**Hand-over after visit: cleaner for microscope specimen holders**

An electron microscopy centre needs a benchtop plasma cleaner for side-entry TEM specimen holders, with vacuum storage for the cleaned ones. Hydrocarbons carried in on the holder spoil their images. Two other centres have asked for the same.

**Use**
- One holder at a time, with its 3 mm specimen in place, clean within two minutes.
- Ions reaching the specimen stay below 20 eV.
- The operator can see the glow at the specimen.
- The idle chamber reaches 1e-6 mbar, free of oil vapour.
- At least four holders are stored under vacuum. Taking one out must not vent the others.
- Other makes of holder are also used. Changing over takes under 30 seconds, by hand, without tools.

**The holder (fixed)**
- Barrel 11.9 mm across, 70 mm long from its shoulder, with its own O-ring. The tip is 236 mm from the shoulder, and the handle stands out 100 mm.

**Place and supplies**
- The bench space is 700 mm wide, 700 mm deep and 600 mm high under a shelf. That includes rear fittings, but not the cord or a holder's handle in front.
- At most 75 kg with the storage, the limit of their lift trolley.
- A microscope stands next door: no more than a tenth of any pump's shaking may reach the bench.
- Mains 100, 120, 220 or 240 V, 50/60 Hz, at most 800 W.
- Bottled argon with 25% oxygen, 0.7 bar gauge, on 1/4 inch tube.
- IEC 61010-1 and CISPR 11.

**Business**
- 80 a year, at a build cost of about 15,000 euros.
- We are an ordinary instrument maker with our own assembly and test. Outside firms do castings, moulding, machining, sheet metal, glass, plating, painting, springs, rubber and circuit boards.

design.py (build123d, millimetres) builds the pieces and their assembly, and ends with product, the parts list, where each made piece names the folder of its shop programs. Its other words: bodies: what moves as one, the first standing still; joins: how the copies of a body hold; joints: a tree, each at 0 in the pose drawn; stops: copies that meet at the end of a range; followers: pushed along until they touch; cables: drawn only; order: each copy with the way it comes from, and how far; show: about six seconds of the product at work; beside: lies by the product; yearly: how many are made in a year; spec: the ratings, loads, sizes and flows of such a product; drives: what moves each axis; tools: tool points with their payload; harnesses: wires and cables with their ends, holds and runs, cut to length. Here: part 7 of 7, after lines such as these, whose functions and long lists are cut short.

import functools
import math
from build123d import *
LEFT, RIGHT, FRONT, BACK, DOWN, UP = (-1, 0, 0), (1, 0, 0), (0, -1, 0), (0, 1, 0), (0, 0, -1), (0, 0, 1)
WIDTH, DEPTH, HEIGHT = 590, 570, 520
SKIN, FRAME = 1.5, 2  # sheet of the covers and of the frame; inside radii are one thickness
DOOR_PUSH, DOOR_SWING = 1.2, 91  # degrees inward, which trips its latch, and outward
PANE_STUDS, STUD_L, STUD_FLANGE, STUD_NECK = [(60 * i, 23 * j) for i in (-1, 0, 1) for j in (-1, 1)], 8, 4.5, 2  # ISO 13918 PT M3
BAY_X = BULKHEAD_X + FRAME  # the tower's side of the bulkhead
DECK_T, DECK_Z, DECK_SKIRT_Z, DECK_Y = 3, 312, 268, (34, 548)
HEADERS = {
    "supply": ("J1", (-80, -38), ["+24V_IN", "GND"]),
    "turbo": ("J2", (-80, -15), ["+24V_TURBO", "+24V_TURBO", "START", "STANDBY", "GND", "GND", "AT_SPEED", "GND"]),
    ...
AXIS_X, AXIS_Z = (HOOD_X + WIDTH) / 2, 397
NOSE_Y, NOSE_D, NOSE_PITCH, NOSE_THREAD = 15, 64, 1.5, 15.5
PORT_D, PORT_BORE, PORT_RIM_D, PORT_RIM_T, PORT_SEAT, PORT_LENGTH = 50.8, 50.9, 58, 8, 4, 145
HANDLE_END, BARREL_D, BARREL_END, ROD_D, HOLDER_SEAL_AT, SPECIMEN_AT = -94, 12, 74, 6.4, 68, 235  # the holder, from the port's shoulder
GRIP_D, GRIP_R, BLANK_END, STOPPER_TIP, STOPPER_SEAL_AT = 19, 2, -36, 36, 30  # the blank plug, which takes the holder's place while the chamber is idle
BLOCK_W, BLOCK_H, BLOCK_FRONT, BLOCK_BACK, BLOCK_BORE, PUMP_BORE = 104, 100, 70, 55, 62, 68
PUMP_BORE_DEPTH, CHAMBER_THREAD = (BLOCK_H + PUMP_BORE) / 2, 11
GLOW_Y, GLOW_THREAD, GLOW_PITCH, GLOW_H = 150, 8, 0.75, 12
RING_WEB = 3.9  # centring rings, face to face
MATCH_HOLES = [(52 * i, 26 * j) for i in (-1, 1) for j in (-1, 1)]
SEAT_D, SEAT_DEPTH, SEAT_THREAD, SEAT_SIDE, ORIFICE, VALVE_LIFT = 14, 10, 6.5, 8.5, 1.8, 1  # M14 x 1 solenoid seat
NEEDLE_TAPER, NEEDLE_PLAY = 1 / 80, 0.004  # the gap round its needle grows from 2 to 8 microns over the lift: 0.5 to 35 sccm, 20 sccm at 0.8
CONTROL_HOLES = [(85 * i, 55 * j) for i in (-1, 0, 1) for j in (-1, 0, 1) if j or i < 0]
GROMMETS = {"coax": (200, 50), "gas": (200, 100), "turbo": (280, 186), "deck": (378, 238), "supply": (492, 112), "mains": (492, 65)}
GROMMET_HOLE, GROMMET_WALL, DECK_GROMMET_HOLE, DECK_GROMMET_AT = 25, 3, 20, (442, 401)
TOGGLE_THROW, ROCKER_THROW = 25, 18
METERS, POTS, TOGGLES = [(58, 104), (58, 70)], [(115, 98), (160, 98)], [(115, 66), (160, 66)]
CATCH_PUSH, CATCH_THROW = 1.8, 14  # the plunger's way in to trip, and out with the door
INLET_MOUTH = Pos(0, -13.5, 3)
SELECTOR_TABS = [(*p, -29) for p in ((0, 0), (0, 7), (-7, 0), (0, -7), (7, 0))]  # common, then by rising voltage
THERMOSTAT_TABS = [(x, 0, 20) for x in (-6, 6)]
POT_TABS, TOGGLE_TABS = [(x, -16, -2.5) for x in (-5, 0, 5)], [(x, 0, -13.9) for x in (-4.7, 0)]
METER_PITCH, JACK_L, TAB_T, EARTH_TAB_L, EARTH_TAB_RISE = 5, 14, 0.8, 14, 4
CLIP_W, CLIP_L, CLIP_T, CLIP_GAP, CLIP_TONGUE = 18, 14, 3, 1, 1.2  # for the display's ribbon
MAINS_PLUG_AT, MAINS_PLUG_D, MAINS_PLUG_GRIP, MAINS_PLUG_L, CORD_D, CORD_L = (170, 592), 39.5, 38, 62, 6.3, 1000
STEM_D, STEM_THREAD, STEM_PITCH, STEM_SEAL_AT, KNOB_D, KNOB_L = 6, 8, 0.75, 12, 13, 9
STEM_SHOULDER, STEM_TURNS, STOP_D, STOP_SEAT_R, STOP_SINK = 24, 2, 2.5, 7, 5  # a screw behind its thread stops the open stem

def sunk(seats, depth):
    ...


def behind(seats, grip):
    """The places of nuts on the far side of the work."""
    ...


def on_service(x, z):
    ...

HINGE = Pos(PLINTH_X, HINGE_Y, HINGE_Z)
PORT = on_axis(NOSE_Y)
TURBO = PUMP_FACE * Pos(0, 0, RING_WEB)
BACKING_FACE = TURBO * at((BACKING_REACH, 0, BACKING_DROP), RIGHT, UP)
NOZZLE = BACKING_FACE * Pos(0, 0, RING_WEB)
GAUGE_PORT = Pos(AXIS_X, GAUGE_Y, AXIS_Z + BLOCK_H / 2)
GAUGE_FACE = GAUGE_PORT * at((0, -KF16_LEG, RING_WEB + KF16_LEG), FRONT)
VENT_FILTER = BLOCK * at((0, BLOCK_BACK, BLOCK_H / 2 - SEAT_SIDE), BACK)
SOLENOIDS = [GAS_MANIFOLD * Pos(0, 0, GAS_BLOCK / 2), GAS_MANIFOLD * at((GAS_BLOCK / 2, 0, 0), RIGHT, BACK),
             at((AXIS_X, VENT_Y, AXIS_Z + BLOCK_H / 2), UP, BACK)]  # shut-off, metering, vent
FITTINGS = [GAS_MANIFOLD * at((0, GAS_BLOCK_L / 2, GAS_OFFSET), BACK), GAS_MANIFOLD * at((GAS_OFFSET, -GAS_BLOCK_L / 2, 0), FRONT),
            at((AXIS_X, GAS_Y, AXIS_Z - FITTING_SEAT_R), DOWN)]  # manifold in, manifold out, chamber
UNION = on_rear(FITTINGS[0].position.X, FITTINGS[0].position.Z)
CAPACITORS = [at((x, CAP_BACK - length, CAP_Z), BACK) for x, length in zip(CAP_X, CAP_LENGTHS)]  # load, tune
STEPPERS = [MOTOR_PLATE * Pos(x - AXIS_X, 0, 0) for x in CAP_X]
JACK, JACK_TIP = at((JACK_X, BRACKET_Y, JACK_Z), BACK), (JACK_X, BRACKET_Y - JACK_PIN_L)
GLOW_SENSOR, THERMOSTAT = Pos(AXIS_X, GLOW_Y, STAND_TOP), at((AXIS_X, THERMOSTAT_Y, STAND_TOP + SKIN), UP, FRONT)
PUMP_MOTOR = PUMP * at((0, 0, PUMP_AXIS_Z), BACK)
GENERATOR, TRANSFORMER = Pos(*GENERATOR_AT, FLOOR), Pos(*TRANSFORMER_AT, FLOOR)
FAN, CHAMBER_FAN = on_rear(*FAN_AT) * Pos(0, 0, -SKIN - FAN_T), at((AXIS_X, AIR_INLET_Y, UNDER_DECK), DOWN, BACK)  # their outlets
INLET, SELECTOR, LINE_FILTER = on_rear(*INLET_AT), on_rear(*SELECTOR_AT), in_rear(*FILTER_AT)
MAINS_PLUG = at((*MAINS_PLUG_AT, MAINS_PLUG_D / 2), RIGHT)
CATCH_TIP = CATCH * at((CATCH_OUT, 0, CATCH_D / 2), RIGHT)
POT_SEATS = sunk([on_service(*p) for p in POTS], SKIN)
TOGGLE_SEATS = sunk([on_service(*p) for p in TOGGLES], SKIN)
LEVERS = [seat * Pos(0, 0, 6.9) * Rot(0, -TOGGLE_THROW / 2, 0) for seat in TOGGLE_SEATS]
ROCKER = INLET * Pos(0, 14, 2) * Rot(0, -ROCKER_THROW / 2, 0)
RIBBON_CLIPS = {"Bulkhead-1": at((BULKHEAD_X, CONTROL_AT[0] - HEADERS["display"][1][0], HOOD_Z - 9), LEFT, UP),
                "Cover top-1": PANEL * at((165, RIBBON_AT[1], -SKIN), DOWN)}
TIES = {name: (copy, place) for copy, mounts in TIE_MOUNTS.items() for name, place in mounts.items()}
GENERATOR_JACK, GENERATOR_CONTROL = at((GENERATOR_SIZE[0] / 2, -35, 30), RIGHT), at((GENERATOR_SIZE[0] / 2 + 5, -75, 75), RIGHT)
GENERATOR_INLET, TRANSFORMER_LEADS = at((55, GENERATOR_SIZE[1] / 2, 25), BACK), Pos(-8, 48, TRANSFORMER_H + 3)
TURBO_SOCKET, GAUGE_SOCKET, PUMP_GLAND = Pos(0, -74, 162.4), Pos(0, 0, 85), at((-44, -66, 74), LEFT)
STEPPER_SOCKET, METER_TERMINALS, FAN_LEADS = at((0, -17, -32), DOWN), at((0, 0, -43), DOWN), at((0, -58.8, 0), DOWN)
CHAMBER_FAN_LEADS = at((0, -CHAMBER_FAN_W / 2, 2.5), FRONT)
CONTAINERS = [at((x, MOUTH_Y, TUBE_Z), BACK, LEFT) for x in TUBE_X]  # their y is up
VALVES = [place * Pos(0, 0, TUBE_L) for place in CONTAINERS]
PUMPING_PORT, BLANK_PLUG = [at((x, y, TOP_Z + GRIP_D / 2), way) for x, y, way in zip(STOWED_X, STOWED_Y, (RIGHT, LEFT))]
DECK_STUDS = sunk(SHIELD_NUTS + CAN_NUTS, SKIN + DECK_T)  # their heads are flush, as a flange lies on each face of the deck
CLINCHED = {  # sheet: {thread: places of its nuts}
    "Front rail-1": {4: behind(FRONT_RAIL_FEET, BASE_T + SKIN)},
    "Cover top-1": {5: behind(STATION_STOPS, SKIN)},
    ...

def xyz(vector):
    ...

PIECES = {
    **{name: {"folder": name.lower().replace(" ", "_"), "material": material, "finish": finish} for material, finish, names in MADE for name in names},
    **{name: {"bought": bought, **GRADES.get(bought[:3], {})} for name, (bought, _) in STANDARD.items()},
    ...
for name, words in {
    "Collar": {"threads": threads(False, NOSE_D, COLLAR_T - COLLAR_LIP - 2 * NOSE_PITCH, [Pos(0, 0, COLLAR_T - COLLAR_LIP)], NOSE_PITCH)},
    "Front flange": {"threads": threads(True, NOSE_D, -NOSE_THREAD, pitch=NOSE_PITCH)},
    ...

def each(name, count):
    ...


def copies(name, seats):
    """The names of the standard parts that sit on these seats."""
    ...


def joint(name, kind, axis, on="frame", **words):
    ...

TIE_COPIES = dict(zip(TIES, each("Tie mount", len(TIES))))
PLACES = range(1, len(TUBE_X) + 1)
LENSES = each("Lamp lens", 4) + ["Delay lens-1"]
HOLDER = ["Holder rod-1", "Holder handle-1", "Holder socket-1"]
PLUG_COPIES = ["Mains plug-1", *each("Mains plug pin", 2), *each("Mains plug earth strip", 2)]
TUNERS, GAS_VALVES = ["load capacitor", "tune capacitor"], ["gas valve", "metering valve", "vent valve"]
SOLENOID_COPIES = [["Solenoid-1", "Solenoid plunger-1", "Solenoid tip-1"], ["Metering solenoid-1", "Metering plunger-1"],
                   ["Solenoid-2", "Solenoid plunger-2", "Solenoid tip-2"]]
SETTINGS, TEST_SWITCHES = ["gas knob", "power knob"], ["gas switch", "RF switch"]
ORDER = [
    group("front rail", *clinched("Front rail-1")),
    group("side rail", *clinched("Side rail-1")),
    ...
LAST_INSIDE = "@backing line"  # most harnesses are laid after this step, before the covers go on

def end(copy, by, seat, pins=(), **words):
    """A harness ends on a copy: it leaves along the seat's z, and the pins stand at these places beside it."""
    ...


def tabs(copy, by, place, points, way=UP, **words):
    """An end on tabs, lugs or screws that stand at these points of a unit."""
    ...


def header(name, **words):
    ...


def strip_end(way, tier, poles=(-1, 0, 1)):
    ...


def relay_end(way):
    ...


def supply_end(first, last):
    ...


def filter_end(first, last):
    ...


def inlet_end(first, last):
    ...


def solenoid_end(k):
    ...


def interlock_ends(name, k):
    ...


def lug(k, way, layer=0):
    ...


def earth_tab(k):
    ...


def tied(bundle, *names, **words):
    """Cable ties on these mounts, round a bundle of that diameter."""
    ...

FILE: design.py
def spans(stem, first, last):
    """A run's way from tie to tie, where it lies nearly straight."""
    names = [f"{stem} {k}" for k in range(first, last + 1)]
    lengths = [math.ceil((TIES[a][1].position - TIES[b][1].position).length + 0.5) for a, b in zip(names, names[1:])]
    return names[:1] + [item for step in zip(lengths, names[1:]) for item in step]


def through(name, y=0, z=0):
    return [BAY_X - FRAME / 2, GROMMETS[name][0] + y, GROMMETS[name][1] + z]


def from_header(name, first, to, colours, amps, size="AWG24", pins=None):
    """Wires from a socket of the control board, pin after pin."""
    return [[HEADERS[name][2][first + k - 1], f"{name}.{first + k}", f"{to}.{pins[k] if pins else k + 1}", f"{size} {colour}", amps]
            for k, colour in enumerate(colours.split())]


def cores(name, pins, colours, amps):
    return [[HEADERS[name][2][k], str(k + 1), str(pin), colour, amps] for k, (pin, colour) in enumerate(zip(pins, colours.split()))]


def harness(name, ends, runs, holds=None, after=LAST_INSIDE, **words):
    return {"name": name, "after": after, "ends": ends, "holds": holds or {}, "runs": runs, **words}


def earth_lead(name, stud, other, *way, **words):
    return harness(name, {"stud": stud, "other": other}, [["stud", *way, "other"]], wires=[["PE", "stud.1", "other.1", "1.5 mm2 green-yellow"]], **words)


TAPS = {100: "orange", 120: "red", 220: "violet", 240: "grey"}
MAINS = [("L230", "brown"), ("N", "blue"), ("PE", "green-yellow")]
HARNESSES = [
    harness("Mains cord",
            {"plug": end("Mains plug-1", "mould", MAINS_PLUG * Pos(0, 0, MAINS_PLUG_L)), "inlet": end("Mains inlet-1", "C13", INLET * INLET_MOUTH)},
            [["plug", CORD_L, [340, 592, 4], [520, 592, 4], [555, 625, 4], [520, 660, 4], [300, 660, 4], [130, 665, 4], [65, 665, 75], "inlet"]], after="Mains plug-1",
            cables=[{"kind": "3x1 cable", "from": "plug", "to": "inlet",
                     "cores": [["L_IN", "1", "1", "brown", 6.6], ["N_IN", "2", "2", "blue", 6.6], ["PE", "3", "3", "green-yellow", 0]]}]),
    earth_lead("Inlet earth", lug(1, RIGHT), inlet_end(2, 3), 95, [72, 545, 110], [64, 512, 126], after="Selector nut-1"),
    earth_lead("Filter earth", lug(2, UP), filter_end(4, 5), 95, [101, 540, 212], [90, 503, 220], after="Selector nut-1"),
    earth_lead("Load earth", lug(2, RIGHT, 1), strip_end(BACK, 0, [1]), 67, [150, 562, 178], after="Selector nut-1"),
    earth_lead("Frame earth", lug(3, UP), lug(4, UP), 105, [398, 548, 195], after="@rear panel"),
    # Each cover can be taken right off before its leads are unplugged
    earth_lead("Cover earth", lug(5, DOWN), earth_tab(1), 490, [425, 16, 150], [420, 14, 70], [340, 14, 54], [262, 12, 80], "earth 1", 66, holds=tied(3, "earth 1")),
    earth_lead("Tower earth", lug(6, DOWN), earth_tab(2), 340, [574, 495, 65], [572, 410, 45], [578, 342, 105], "earth 2", 66, holds=tied(3, "earth 2")),
    earth_lead("Hood earth", lug(7, BACK), earth_tab(3), 520, [572, 556, 380], [572, 525, 470], [576, 380, 470], [579, 338, 385], "earth 3", 66,
               holds=tied(3, "earth 3")),
    harness("Inlet", {"inlet": inlet_end(0, 2), "filter": filter_end(0, 2)}, [["inlet", 80, [60, 490, 187], "filter"]], after="Selector nut-1",
            wires=[["L_IN", "inlet.1", "filter.1", "1 mm2 brown", 6.6], ["N_IN", "inlet.2", "filter.2", "1 mm2 blue", 6.6]]),
    harness("Transformer",
            {"windings": end("Transformer-1", "lead", TRANSFORMER * TRANSFORMER_LEADS, pitch=2.8), "filter": filter_end(2, 4), "strip": strip_end(BACK, 0, [-1, 0]),
             "selector": tabs("Voltage selector-1", "spade 4.8", SELECTOR, SELECTOR_TABS, DOWN)},
            [["windings", 75, "primary 1", 105, [112, 542, 190], "primary 2", 150, [100, 520, 295], [75, 495, 290], "selector"],
             ["primary 2", 145, [100, 520, 270], [70, 490, 245], "filter"], ["primary 1", 90, [128, 553, 185], "strip"]],
            tied(8, "primary 1", "primary 2"),
            wires=[["L", "filter.1", "selector.1", "1 mm2 black", 6.6],
                   ["N", "filter.2", "windings.1", "1 mm2 blue", 3.7], ["N", "filter.2", "strip.2", "1 mm2 blue", 2.9],  # in one twin crimp
                   *[[f"L{volts}", f"selector.{k}", f"windings.{k}", f"1 mm2 {colour}", round(660 / volts, 1)] for k, (volts, colour) in enumerate(TAPS.items(), 2)],
                   ["L230", "windings.6", "strip.1", "1 mm2 brown", 2.9]]),
    harness("Generator cord", {"strip": strip_end(FRONT, 1), "generator": end("RF generator-1", "C13", GENERATOR * GENERATOR_INLET)},
            [["strip", 145, [185, 545, 50], "cord", 86, "generator"]], tied(6, "cord"),
            cables=[{"kind": "3x0.75 cable", "from": "strip", "to": "generator",
                     "cores": [[net, str(k), str(k), colour, 1.3 * (net != "PE")] for k, (net, colour) in enumerate(MAINS, 1)]}]),
    harness("Supply mains", {"strip": strip_end(FRONT, 0), "supply": supply_end(0, 3)},
            [{"via": ["strip", 87, *spans("mains", 1, 3), 150, [392, 525, 60], through("mains"), "supply"], "cover": "sleeve"}],
            tied(6, "mains 1", "mains 2", "mains 3"),
            wires=[[net, f"strip.{k}", f"supply.{k}", f"0.75 mm2 {colour}", 1 * (net != "PE")] for k, (net, colour) in enumerate(MAINS, 1)]),
    harness("Pump mains", {"motor": end("Pump motor-1", "lead", PUMP_MOTOR * PUMP_GLAND), "strip": strip_end(BACK, 1), "relay": relay_end(LEFT)},
            [{"via": ["motor", 146, [225, 515, 183], "pump"], "cover": "sleeve"}, ["pump", 47, "strip"], ["pump", 46, "relay"]], tied(6, "pump"),
            wires=[["L230", "strip.1", "relay.1", "0.75 mm2 brown", 0.6], ["L_PUMP", "relay.2", "motor.1", "0.75 mm2 black", 0.6],
                   ["N", "strip.2", "motor.2", "0.75 mm2 blue", 0.6], ["PE", "strip.3", "motor.3", "0.75 mm2 green-yellow"]]),
    harness("24 V", {"supply": header("supply"), "fan": header("fan", fitted_in_place=True), "output": supply_end(5, 7),
                     "motor": end("Fan frame-1", "lead", FAN * FAN_LEADS), "blower": end("Chamber fan frame-1", "lead", CHAMBER_FAN * CHAMBER_FAN_LEADS)},
            [{"via": ["supply", 85, *spans("supply", 1, 3), 105, through("supply", -3, -3), "output"], "cover": "sleeve"}, ["fan", 80, "supply 1"],
             ["supply 3", 85, through("supply", 3, 4), "fan lead", 90, "motor"],
             ["supply 1", 140, [402, 292, 172], through("turbo", -3, -5), *spans("can", 3, 4), 145, [455, 118, 240], "blower"]],
            tied(6, "supply 1", "supply 2", "supply 3") | tied(3, "fan lead", "can 3", "can 4"),
            wires=from_header("supply", 1, "output", "red black", 5.8, "AWG16", (2, 1))
            + from_header("fan", 1, "motor", "red black", 0.17, "AWG26") + from_header("fan", 1, "blower", "red black", 0.08, "AWG26")),  # in twin crimps

    harness("Turbo", {"turbo": header("turbo"), "drive": end("Turbo foot-1", "D-sub 15", TURBO * TURBO_SOCKET)},
            [{"via": ["turbo", 140, [370, 255, 186], through("turbo"), "can 1", 54, "can 2", 120, [495, 352, 140], "drive"], "cover": "braid"}],
            tied(7, "can 1", "can 2"),
            wires=from_header("turbo", 1, "drive", "red red", 2.3, "AWG20", (1, 6)) + from_header("turbo", 5, "drive", "black black", 2.3, "AWG20", (8, 13))
            + from_header("turbo", 3, "drive", "white grey", 0.01, pins=(3, 4)) + from_header("turbo", 7, "drive", "violet black", 0.01, pins=(15, 2))),
    harness("Chamber",
            {**{name: header(name, after=LAST_INSIDE, fitted_in_place=True) for name in ("deck", "gauge")}, "vent": solenoid_end(3), **interlock_ends("hood", 2),
             "glow": end("Glow sensor-1", "lead", GLOW_SENSOR * Pos(0, 0, GLOW_H), pitch=2.5),
             "thermostat": tabs("Thermostat-1", "flag 6.3", THERMOSTAT, THERMOSTAT_TABS, exit=LEFT),
             "head": end("Gauge head-1", "RJ45", GAUGE_FACE * Pos(0, 0, RING_WEB) * GAUGE_SOCKET),
             **{name: end(f"Stepper-{k}", "JST PH 4", STEPPERS[k - 1] * STEPPER_SOCKET, keyed="by the lengths of their branches")
                for k, name in enumerate(("load", "tune"), 1)}},
            [["deck", 110, "deck 1", 135, [398, 355, 236], through("deck"), "deck 2", 130, [*DECK_GROMMET_AT, DECK_Z],
              "deck 3", 136, [448, 402, 478], *spans("deck", 4, 6), 72, "hood common"], ["deck 6", 68, "hood make"],
             ["gauge", 150, [368, 245, 250], "deck 1"], ["deck 4", 150, [478, 262, 484], "head"], ["deck 3", 120, [450, 465, 470], "vent"],
             ["deck 2", 70, [452, 414, 272], "load"], ["deck 2", 135, [452, 420, 278], [503, 408, 278], "tune"],
             ["deck 5", 95, "glow"], ["deck 5", 120, "thermostat"]],
            tied(8, "deck 1", after=LAST_INSIDE) | tied(8, "deck 2") | tied(7, "deck 3", "deck 4") | tied(4, "deck 5", "deck 6"), TIE_COPIES["deck 6"],
            wires=from_header("deck", 1, "load", "black green red blue", 0.64) + from_header("deck", 5, "tune", "black green red blue", 0.64)
            + from_header("deck", 9, "vent", "red white", 0.13) + from_header("deck", 11, "hood common", "orange", 0.01)
            + [["HOOD_SHUT", "hood make.1", "thermostat.2", "AWG24 brown", 0.01]] + from_header("deck", 12, "thermostat", "yellow", 0.01)
            + from_header("deck", 13, "glow", "grey violet", 0.01),
            cables=[{"kind": "4x0.14 screened cable", "from": "gauge", "to": "head",
                     "cores": cores("gauge", (1, 2, 3, 5, "shell"), "brown white green yellow screen", 0.05)}]),
    harness("Match", {"match": header("match", after=LAST_INSIDE, fitted_in_place=True), "detector": {"board": "Match board-1", "ref": "J1"}},
            [["match", 146, [362, 205, 258], "match 1", 48, "match 2", 150, [388, 368, 250], through("deck", 0, 5), "match 3", 61, "detector"]],
            tied(5, "match 1", "match 2", after=LAST_INSIDE) | tied(5, "match 3"), TIE_COPIES["deck 6"],
            cables=[{"kind": "6x0.14 screened cable", "from": "match", "to": "detector",
                     "cores": cores("match", range(1, 8), "brown white green yellow grey pink screen", 0.04)}]),
    harness("Gas valves", {"gas": header("gas"), "shut-off": solenoid_end(1), "metering": solenoid_end(2)},
            [{"via": ["gas", 140, [378, 203, 122], through("gas"), "fork"], "cover": "braid"}, ["fork", 40, "shut-off"], ["fork", 115, [530, 195, 110], "metering"]],
            {"fork": {"at": [465, 228, 100], "along": RIGHT}},
            wires=from_header("gas", 1, "shut-off", "red white", 0.13) + from_header("gas", 3, "metering", "red grey", 0.13)),
    harness("Cover switch and relay", {"rear": header("rear"), **interlock_ends("cover", 1), "relay": relay_end(RIGHT)},
            [["rear", 80, *spans("rear", 1, 3), 62, "rear 4", 110, [315, 547, 295], *spans("rear", 5, 6), 53, "relay"],
             ["rear 4", 68, "cover common"], ["rear 4", 40, "cover make"]],
            tied(4, *[f"rear {k}" for k in range(1, 7)]),
            wires=from_header("rear", 1, "cover common", "red", 0.01) + from_header("rear", 2, "cover make", "orange", 0.01)
            + from_header("rear", 5, "relay", "red violet", 0.01)),
    harness("Generator control", {"generator": header("generator"), "socket": end("RF generator-1", "D-sub 9", GENERATOR * GENERATOR_CONTROL)},
            [["generator", 150, "socket"]],
            cables=[{"kind": "8x0.14 screened cable", "from": "generator", "to": "socket",
                     "cores": cores("generator", range(1, 10), "white brown green yellow grey pink blue red screen", 0.01)}]),
    harness("RF",
            {"generator": end("RF generator-1", "BNC", GENERATOR * GENERATOR_JACK * Pos(0, 0, JACK_L)),
             "match": end("RF jack-1", "BNC", JACK * Pos(0, 0, JACK_L), exit=DOWN)},
            [["generator", 103, "coax 1", 149, through("coax"), "coax 2", 65, "coax 3", 255, [460, 388, 100], "match"]], tied(5, "coax 1", "coax 2", "coax 3"),
            cables=[{"kind": "coax RG400", "d": 5, "from": "generator", "to": "match", "amps": 1.4}]),
    harness("Service panel",
            {"service": header("service"),
             **{f"knob {k}": tabs(f"Potentiometer-{k}", "solder", POT_SEATS[k - 1], POT_TABS, DOWN) for k in (1, 2)},
             **{f"switch {k}": tabs(f"Toggle case-{k}", "solder", TOGGLE_SEATS[k - 1], TOGGLE_TABS, DOWN) for k in (1, 2)},
             **{f"meter {k}": end(f"Meter-{k}", "ferrule", on_service(*METERS[k - 1]) * METER_TERMINALS, pitch=METER_PITCH) for k in (1, 2)}},
            [{"via": ["service", 148, *spans("service", 1, 3)], "cover": "braid"}, spans("service", 3, 5),
             ["service 3", 90, "knob 2"], ["service 3", 72, "switch 2"], ["service 4", 90, "knob 1"], ["service 4", 70, "switch 1"],
             ["service 5", 100, "meter 1"], ["service 5", 65, "meter 2"]],
            tied(8, "service 1", "service 2", "service 3") | tied(6, "service 4", "service 5"),
            wires=from_header("service", 1, "knob 1", "orange white black", 0.01) + from_header("service", 4, "knob 2", "orange grey black", 0.01)
            + from_header("service", 7, "switch 1", "yellow black", 0.01) + from_header("service", 9, "switch 2", "green black", 0.01)
            + from_header("service", 11, "meter 1", "red black blue", 0.02) + from_header("service", 14, "meter 2", "red black violet", 0.02)),
    harness("Display", {"display": header("display", exit=UP), "panel": {"board": "Display board-1", "ref": "J1", "exit": RIGHT}},
            [["display", 35, "clip 1", 600, [408, 90, 303], [388, 90, 300], [372, 90, 220], [365, 88, 110], [342, 85, 72], [318, 78, 120], [315, 50, 255],
              "clip 2", 148, "panel"]],
            {f"clip {k}": {"by": f"Ribbon clip-{k}", "at": xyz((place * Pos(0, 0, CLIP_T + CLIP_GAP / 2)).position), "along": xyz(place.x_axis.direction),
                           "row": xyz(place.y_axis.direction)} for k, place in enumerate(RIBBON_CLIPS.values(), 1)},
            cables=[{"kind": "ribbon 10-way", "from": "display", "to": "panel", "cores": cores("display", range(1, 11), "red" + 9 * " grey", 0.1)}]),
]

product = {
    "name": "TEM specimen holder plasma cleaner with vacuum storage station",
    "yearly": 80,
    "pieces": PIECES,
    "bodies": {
        "frame": ["Base plate-1"],
        "door": ["Door-1", "Hinge door leaf-1", "Catch strike-1"],
        "door latch": ["Catch plunger-1"],
        "port": ["Port-1"],
        "holder": HOLDER + ["Holder seal-1"] + each("Handle screw", 3),
        "turbo": ["Turbo rotor-1"],
        "backing pump": ["Pump shaft-1"],
        "fan": ["Fan rotor-1"],
        "chamber fan": ["Chamber fan rotor-1"],
        "mains switch": ["Mains rocker-1"],
        **{name: [f"{name.capitalize()} rotor-1", f"Rotor hub-{k}", f"Coupling disc-{k}", f"Motor hub-{k}", f"Home magnet-{k}", f"Stepper shaft-{k}",
                  f"Coupling set screw-{k}", f"Coupling set screw-{k + 2}"] for k, name in enumerate(TUNERS, 1)},
        **{name: parts[1:] for name, parts in zip(GAS_VALVES, SOLENOID_COPIES)},
        **{name: [f"Potentiometer shaft-{k}", f"Knob-{k}", f"Knob set screw-{k}"] for k, name in enumerate(SETTINGS, 1)},
        **{name: [f"Toggle lever-{k}"] for k, name in enumerate(TEST_SWITCHES, 1)},
        **{f"container valve {k}": [f"Valve stem-{k}", f"Stem seal-{k}", f"Seat seal-{k}"] for k in PLACES},
    },
    "joins": [
        *[[nut, sheet, "press"] for sheet, nuts in CLINCHED.items() for d, places in nuts.items() for nut in copies(f"Clinch nut M{d}", places)],
        *[[standoff, "Bulkhead-1", "press"] for standoff in each("Board standoff", len(CONTROL_HOLES))],
        *[[standoff, "Motor bracket-1", "press"] for standoff in each("Match standoff", len(MATCH_HOLES))],
        *[[stud, "Deck-1", "press"] for stud in each("Deck stud", len(DECK_STUDS))],
        ["Cover side-1", "Cover top-1", "weld"], ["Cover cheek-1", "Cover top-1", "weld"], ["Door jamb-1", "Cover side-1", "weld"],
        ["Front rail-1", "Cover top-1", "weld"], ["Hinge door leaf-1", "Door-1", "weld"], ["Catch strike-1", "Door-1", "glue"],
        ["Hood front-1", "Hood shell-1", "weld"], ["Hood back-1", "Hood shell-1", "weld"],
        *[[stud, "Hood shell-1", "weld"] for stud in each("Weld stud", len(PANE_STUDS))],  # by capacitor discharge, which leaves no mark outside
        ["Overlay-1", "Bezel-1", "glue"], ["Display filter-1", "Bezel-1", "glue"],
        *[[lens, "Bezel-1", "glue"] for lens in LENSES],
        *[[meter, "Service panel-1", "snap"] for meter in each("Meter", 2)],
        ["Match coil-1", "Feed strap-1", "solder"], ["Match coil-1", "Coil strap-1", "solder"], ["RF jack-1", "Feed strap-1", "solder"],
        ["Shunt coil-1", "Feed strap-1", "solder"], ["Shunt coil-1", "Load strap-1", "solder"],
        ["RF jack-1", "Match board-1", "solder"], ["Current transformer-1", "Match board-1", "solder"],
        *[[f"Home magnet-{k}", f"Motor hub-{k}", "glue"] for k in (1, 2)],
        ["Gas inlet tube-1", "Union tube nut-1", "crimp"], ["Gas inlet tube-1", "Gas filter-1", "crimp"],  # nuts draw swaged ferrules into cones
        ["Gas inlet tube-2", "Gas filter-1", "crimp"], ["Gas inlet tube-2", "Gas fitting-1", "crimp"],
        ["Gas feed tube-1", "Gas fitting-2", "crimp"], ["Gas feed tube-1", "Riser union-1", "crimp"],
        ["Gas riser-1", "Riser union-1", "crimp"], ["Gas riser-1", "Gas fitting-3", "crimp"],
        ["Backing hose-1", "Backing nozzle-1", "press"], ["Backing hose-1", "Pump heads-1", "press"],  # all hoses are stretched over barbs
        ["Exhaust hose-1", "Pump heads-1", "press"], ["Exhaust hose-1", "Exhaust silencer-1", "press"],
        *[[clip, hose, "clamp"] for clip, hose in zip(each("Hose clip", 4), 2 * ["Backing hose-1"] + 2 * ["Exhaust hose-1"])],
        ["KF clamp half-1", "Gauge elbow-1", "clamp"], ["KF clamp half-1", "Gauge port-1", "clamp"],
        ["KF clamp half-2", "Turbo foot-1", "clamp"], ["KF clamp half-2", "Backing nozzle-1", "clamp"],
        ["Quartz seal-1", "Front flange-1", "press"], ["Quartz seal-2", "Pumping block-1", "press"],  # their squeeze holds them
        *[[name, "Bulkhead-1", "snap"] for name in each("Cable grommet", len(GROMMETS))], ["Deck grommet-1", "Deck-1", "snap"],
        *[[TIE_COPIES[name], host, "glue"] for name, (host, _) in TIES.items()],
        *[[f"Ribbon clip-{k}", host, "glue"] for k, host in enumerate(RIBBON_CLIPS, 1)],
        ["Earth tab-1", "Cover top-1", "weld"], ["Earth tab-2", "Tower panel-1", "weld"], ["Earth tab-3", "Hood shell-1", "weld"],
        *[[f"Station hose-{k}", f"Hose barb-{k + more}", "press"] for k in PLACES for more in (0, len(PLACES))],
        ["Pumping line-1", "Banjo-1", "press"], ["Pumping line-1", "Hose barb-11", "press"], ["Blank plug-1", "Cover top-1", "rests"],
        *[[pad, other, how] for pad in each("Station pad", 4) for other, how in (("Station base-1", "glue"), ("Cover top-1", "rests"))],
    ],
    "joints": [
        joint("door", "hinge", HINGE.x_axis, range=[-DOOR_PUSH, DOOR_SWING], holds_by=["Catch plunger-1", "Catch strike-1"]),
        joint("door latch", "slide", CATCH_TIP.z_axis, range=[-CATCH_PUSH, CATCH_THROW]),
        joint("port", "slide", -PORT.z_axis, range=[0, PORT_LENGTH], comes_out=True, holds_by=["Port seal-1", "Port-1"]),
        joint("holder", "slide", -PORT.z_axis, "port", range=[0, SPECIMEN_AT + 5], comes_out=True, holds_by=["Holder seal-1", "Port-1"]),
        joint("turbo", "hinge", -TURBO.z_axis),
        joint("backing pump", "hinge", PUMP_MOTOR.z_axis),
        joint("fan", "hinge", FAN.z_axis),
        joint("chamber fan", "hinge", CHAMBER_FAN.z_axis),
        joint("mains switch", "hinge", ROCKER.y_axis, range=[0, ROCKER_THROW], holds_by=["Mains inlet-1", "Mains rocker-1"]),
        *[joint(name, "hinge", place.z_axis, range=[-90, 90]) for name, place in zip(TUNERS, CAPACITORS)],
        *[joint(name, "slide", place.z_axis, range=[0, VALVE_LIFT]) for name, place in zip(GAS_VALVES, SOLENOIDS)],
        *[joint(name, "hinge", POT_SEATS[k - 1].z_axis, range=[-150, 150], holds_by=[f"Potentiometer-{k}", f"Potentiometer shaft-{k}"])
          for k, name in enumerate(SETTINGS, 1)],
        *[joint(name, "hinge", LEVERS[k - 1].y_axis, range=[0, TOGGLE_THROW], holds_by=[f"Toggle case-{k}", f"Toggle lever-{k}"])
          for k, name in enumerate(TEST_SWITCHES, 1)],
        *[joint(f"container valve {k}", "screw", VALVES[k - 1].z_axis, range=[0, STEM_TURNS * 360], pitch=STEM_PITCH) for k in PLACES],
    ],
    "followers": [{"joint": "door latch", "between": ["Catch plunger-1", "Catch strike-1"], "toward": 1}],
    "stops": [
        {"joint": "door", "at": DOOR_SWING, "between": ["Hinge door leaf-1", "Hinge screw-2"]},
        {"joint": "port", "at": 0, "between": ["Port-1", "Front flange-1"]},
        {"joint": "holder", "at": 0, "between": ["Holder rod-1", "Port-1"]},
        *[{"joint": f"container valve {k}", "at": angle, "between": [f"Valve stem-{k}", f"{other}-{k}"]}
          for k in PLACES for angle, other in ((0, "Valve body"), (STEM_TURNS * 360, "Stem stop screw"))],
    ],
    "drives": [  # speeds in degrees or millimetres a second
        {"joint": "turbo", "by": ["Turbo foot-1", "Turbo rotor-1"], "rated": 0.009, "peak": 0.02, "speed": 90000 * 6, "brake": False},
        {"joint": "backing pump", "by": ["Pump motor-1", "Pump shaft-1"], "rated": 0.5, "peak": 1, "speed": 1500 * 6, "brake": False},
        {"joint": "fan", "by": ["Fan frame-1", "Fan rotor-1"], "rated": 0.008, "peak": 0.015, "speed": 2300 * 6, "brake": False},
        {"joint": "chamber fan", "by": ["Chamber fan frame-1", "Chamber fan rotor-1"], "rated": 0.002, "peak": 0.004, "speed": 4500 * 6, "brake": False},
        *[{"joint": name, "by": [f"Stepper-{k}", f"Stepper shaft-{k}"], "rated": 0.04, "peak": 0.055, "speed": 90, "brake": False}
          for k, name in enumerate(TUNERS, 1)],
        *[{"joint": name, "by": parts[:2], "rated": 4, "peak": 6, "speed": 100, "brake": False} for name, parts in zip(GAS_VALVES, SOLENOID_COPIES)],
    ],
    "tools": [{"on": "Holder rod-1", "at": [AXIS_X, NOSE_Y + SPECIMEN_AT, AXIS_Z], "payload_kg": 0.001}],
    # Mains, 100 to 240 V, 6.6 A at most: plug (Mains cord), switched and fused inlet, line filter (Inlet), selector, autotransformer, strip (Transformer).
    # Earth: from the inlet to a stud of its own on the rear panel; further studs and leads bond filter, terminal strip, bulkhead, cover, tower panel and hood.
    # Studs and tabs are masked from the powder. Bulkhead, ribs and deck are unpainted and screwed together. The loose station holds nothing electric and has no earth.
    # 230 V from the strip: generator 1.3 A (Generator cord), 24 V supply 1 A (Supply mains), diaphragm pump 0.6 A through its relay (Pump mains).
    # 24 V, 5.8 A of 8.8, from the supply to the control board (24 V). Behind its fuse of 6.3 A: turbo drive 4.6 A, with start, standby and at speed (Turbo).
    # Behind its fuse of 2 A: two fans 0.25 A (24 V); two gas solenoids 0.13 A each, on transistors (Gas valves); two steppers 0.64 A a phase, on bridges,
    # vent solenoid and gauge (Chamber); input of the pump's relay (Cover switch and relay); vacuum and hour meters (Service panel).
    # 5 V, 0.3 A, from the board's regulator: potentiometers and test switches (Service panel); digits, lamps and keys (Display);
    # the match board, which reports magnitude, phase and both homes (Match); the sensor that sees the plasma light and starts the count (Chamber).
    # Interlocks: the switches of cover and hood and the shield's thermostat, in series, feed the relay that enables the generator (Generator control).
    # RF, 100 W: from the generator through the bulkhead to the jack of the match (RF), whose pin passes the match board's current transformer.
    # Across it lies the shunt coil, in series with load capacitor and padder; match coil, tune capacitor, antenna and terminating capacitor lead in series
    # to the deck. The board holds the generator at 40 W until the sensor sees the plasma light.
    "cables": [],
    "harnesses": HARNESSES,
    "order": ORDER,
    "beside": PLUG_COPIES,
    "show": [
        {"move": {"port": PORT_LENGTH, "holder": SPECIMEN_AT - PORT_LENGTH, "mains switch": ROCKER_THROW}, "seconds": 1},
        {"move": {"port": 0, "holder": 0}, "seconds": 1},
        {"move": {"turbo": 1440, "backing pump": 720, "fan": 720, "chamber fan": 1080, "door": 90}, "seconds": 1},
        {"move": {"turbo": 2880, "backing pump": 1440, "fan": 1440, "chamber fan": 2160, "gas valve": VALVE_LIFT, "metering valve": VALVE_LIFT,
                  "gas knob": 90, "power knob": -90, "load capacitor": 60, "tune capacitor": -50}, "seconds": 1},
        {"light": True, "seconds": 0.8},
        {"move": {"door": 0, "gas valve": 0, "metering valve": 0, "vent valve": VALVE_LIFT, "container valve 1": STEM_TURNS * 360}, "seconds": 0.8},
        {"move": {"holder": SPECIMEN_AT + 5}, "seconds": 0.8},
    ],
    "spec": {
        "size": [WIDTH, None, HEIGHT],
        "grams": 60600,
        "volts": 230, "watts": 660, "mbar": 1e-7, "meets": ["O2 plasma"],
        "vacuum": ["Quartz tube-1", "Front flange-1", "Pumping block-1", "Port-1"],
        "wetted": ["Quartz tube-1", "Front flange-1", "Pumping block-1", "Port-1", *each("Cushion ring", 2)],
        "flows": [
            # Process gas from the rear union to the chamber; vent air; a container's air to the tip of the pumping port
            {"of": "argon with 25% oxygen", "bar": 0.7, "in": xyz(sunk([UNION], -19)[0].position), "out": xyz(sunk(FITTINGS, 21)[2].position),
             "open": {"gas valve": VALVE_LIFT, "metering valve": VALVE_LIFT}, "shut": {"gas valve": 0, "metering valve": 0},
             "bore": (NEEDLE_PLAY + VALVE_LIFT * NEEDLE_TAPER) / 2},
            {"of": "air", "bar": 1, "in": xyz(sunk([VENT_FILTER], 6)[0].position), "out": xyz(sunk(SOLENOIDS, BLOCK_H - PUMP_BORE_DEPTH - 1)[2].position),
             "open": {"vent valve": VALVE_LIFT}, "shut": {"vent valve": 0}},
            {"of": "air", "bar": 1, "in": xyz(sunk(CONTAINERS, -3)[0].position), "out": xyz(sunk([PUMPING_PORT], 3 - STOPPER_TIP)[0].position),
             "open": {"container valve 1": STEM_TURNS * 360}, "shut": {"container valve 1": 0}},
        ],
        "mates": [[copy, face, xyz(place.position), xyz(place.z_axis.direction)] for copy, face, place in (
            ("Pumping block-1", "KF16 port", GAUGE_PORT), ("Backing nozzle-1", "KF16 flange", *behind([NOZZLE], 0)),
            ("Turbo case-1", "ISO-K63 flange", *behind([TURBO], 0)), ("Turbo foot-1", "KF16 flange", BACKING_FACE))],
    },
}
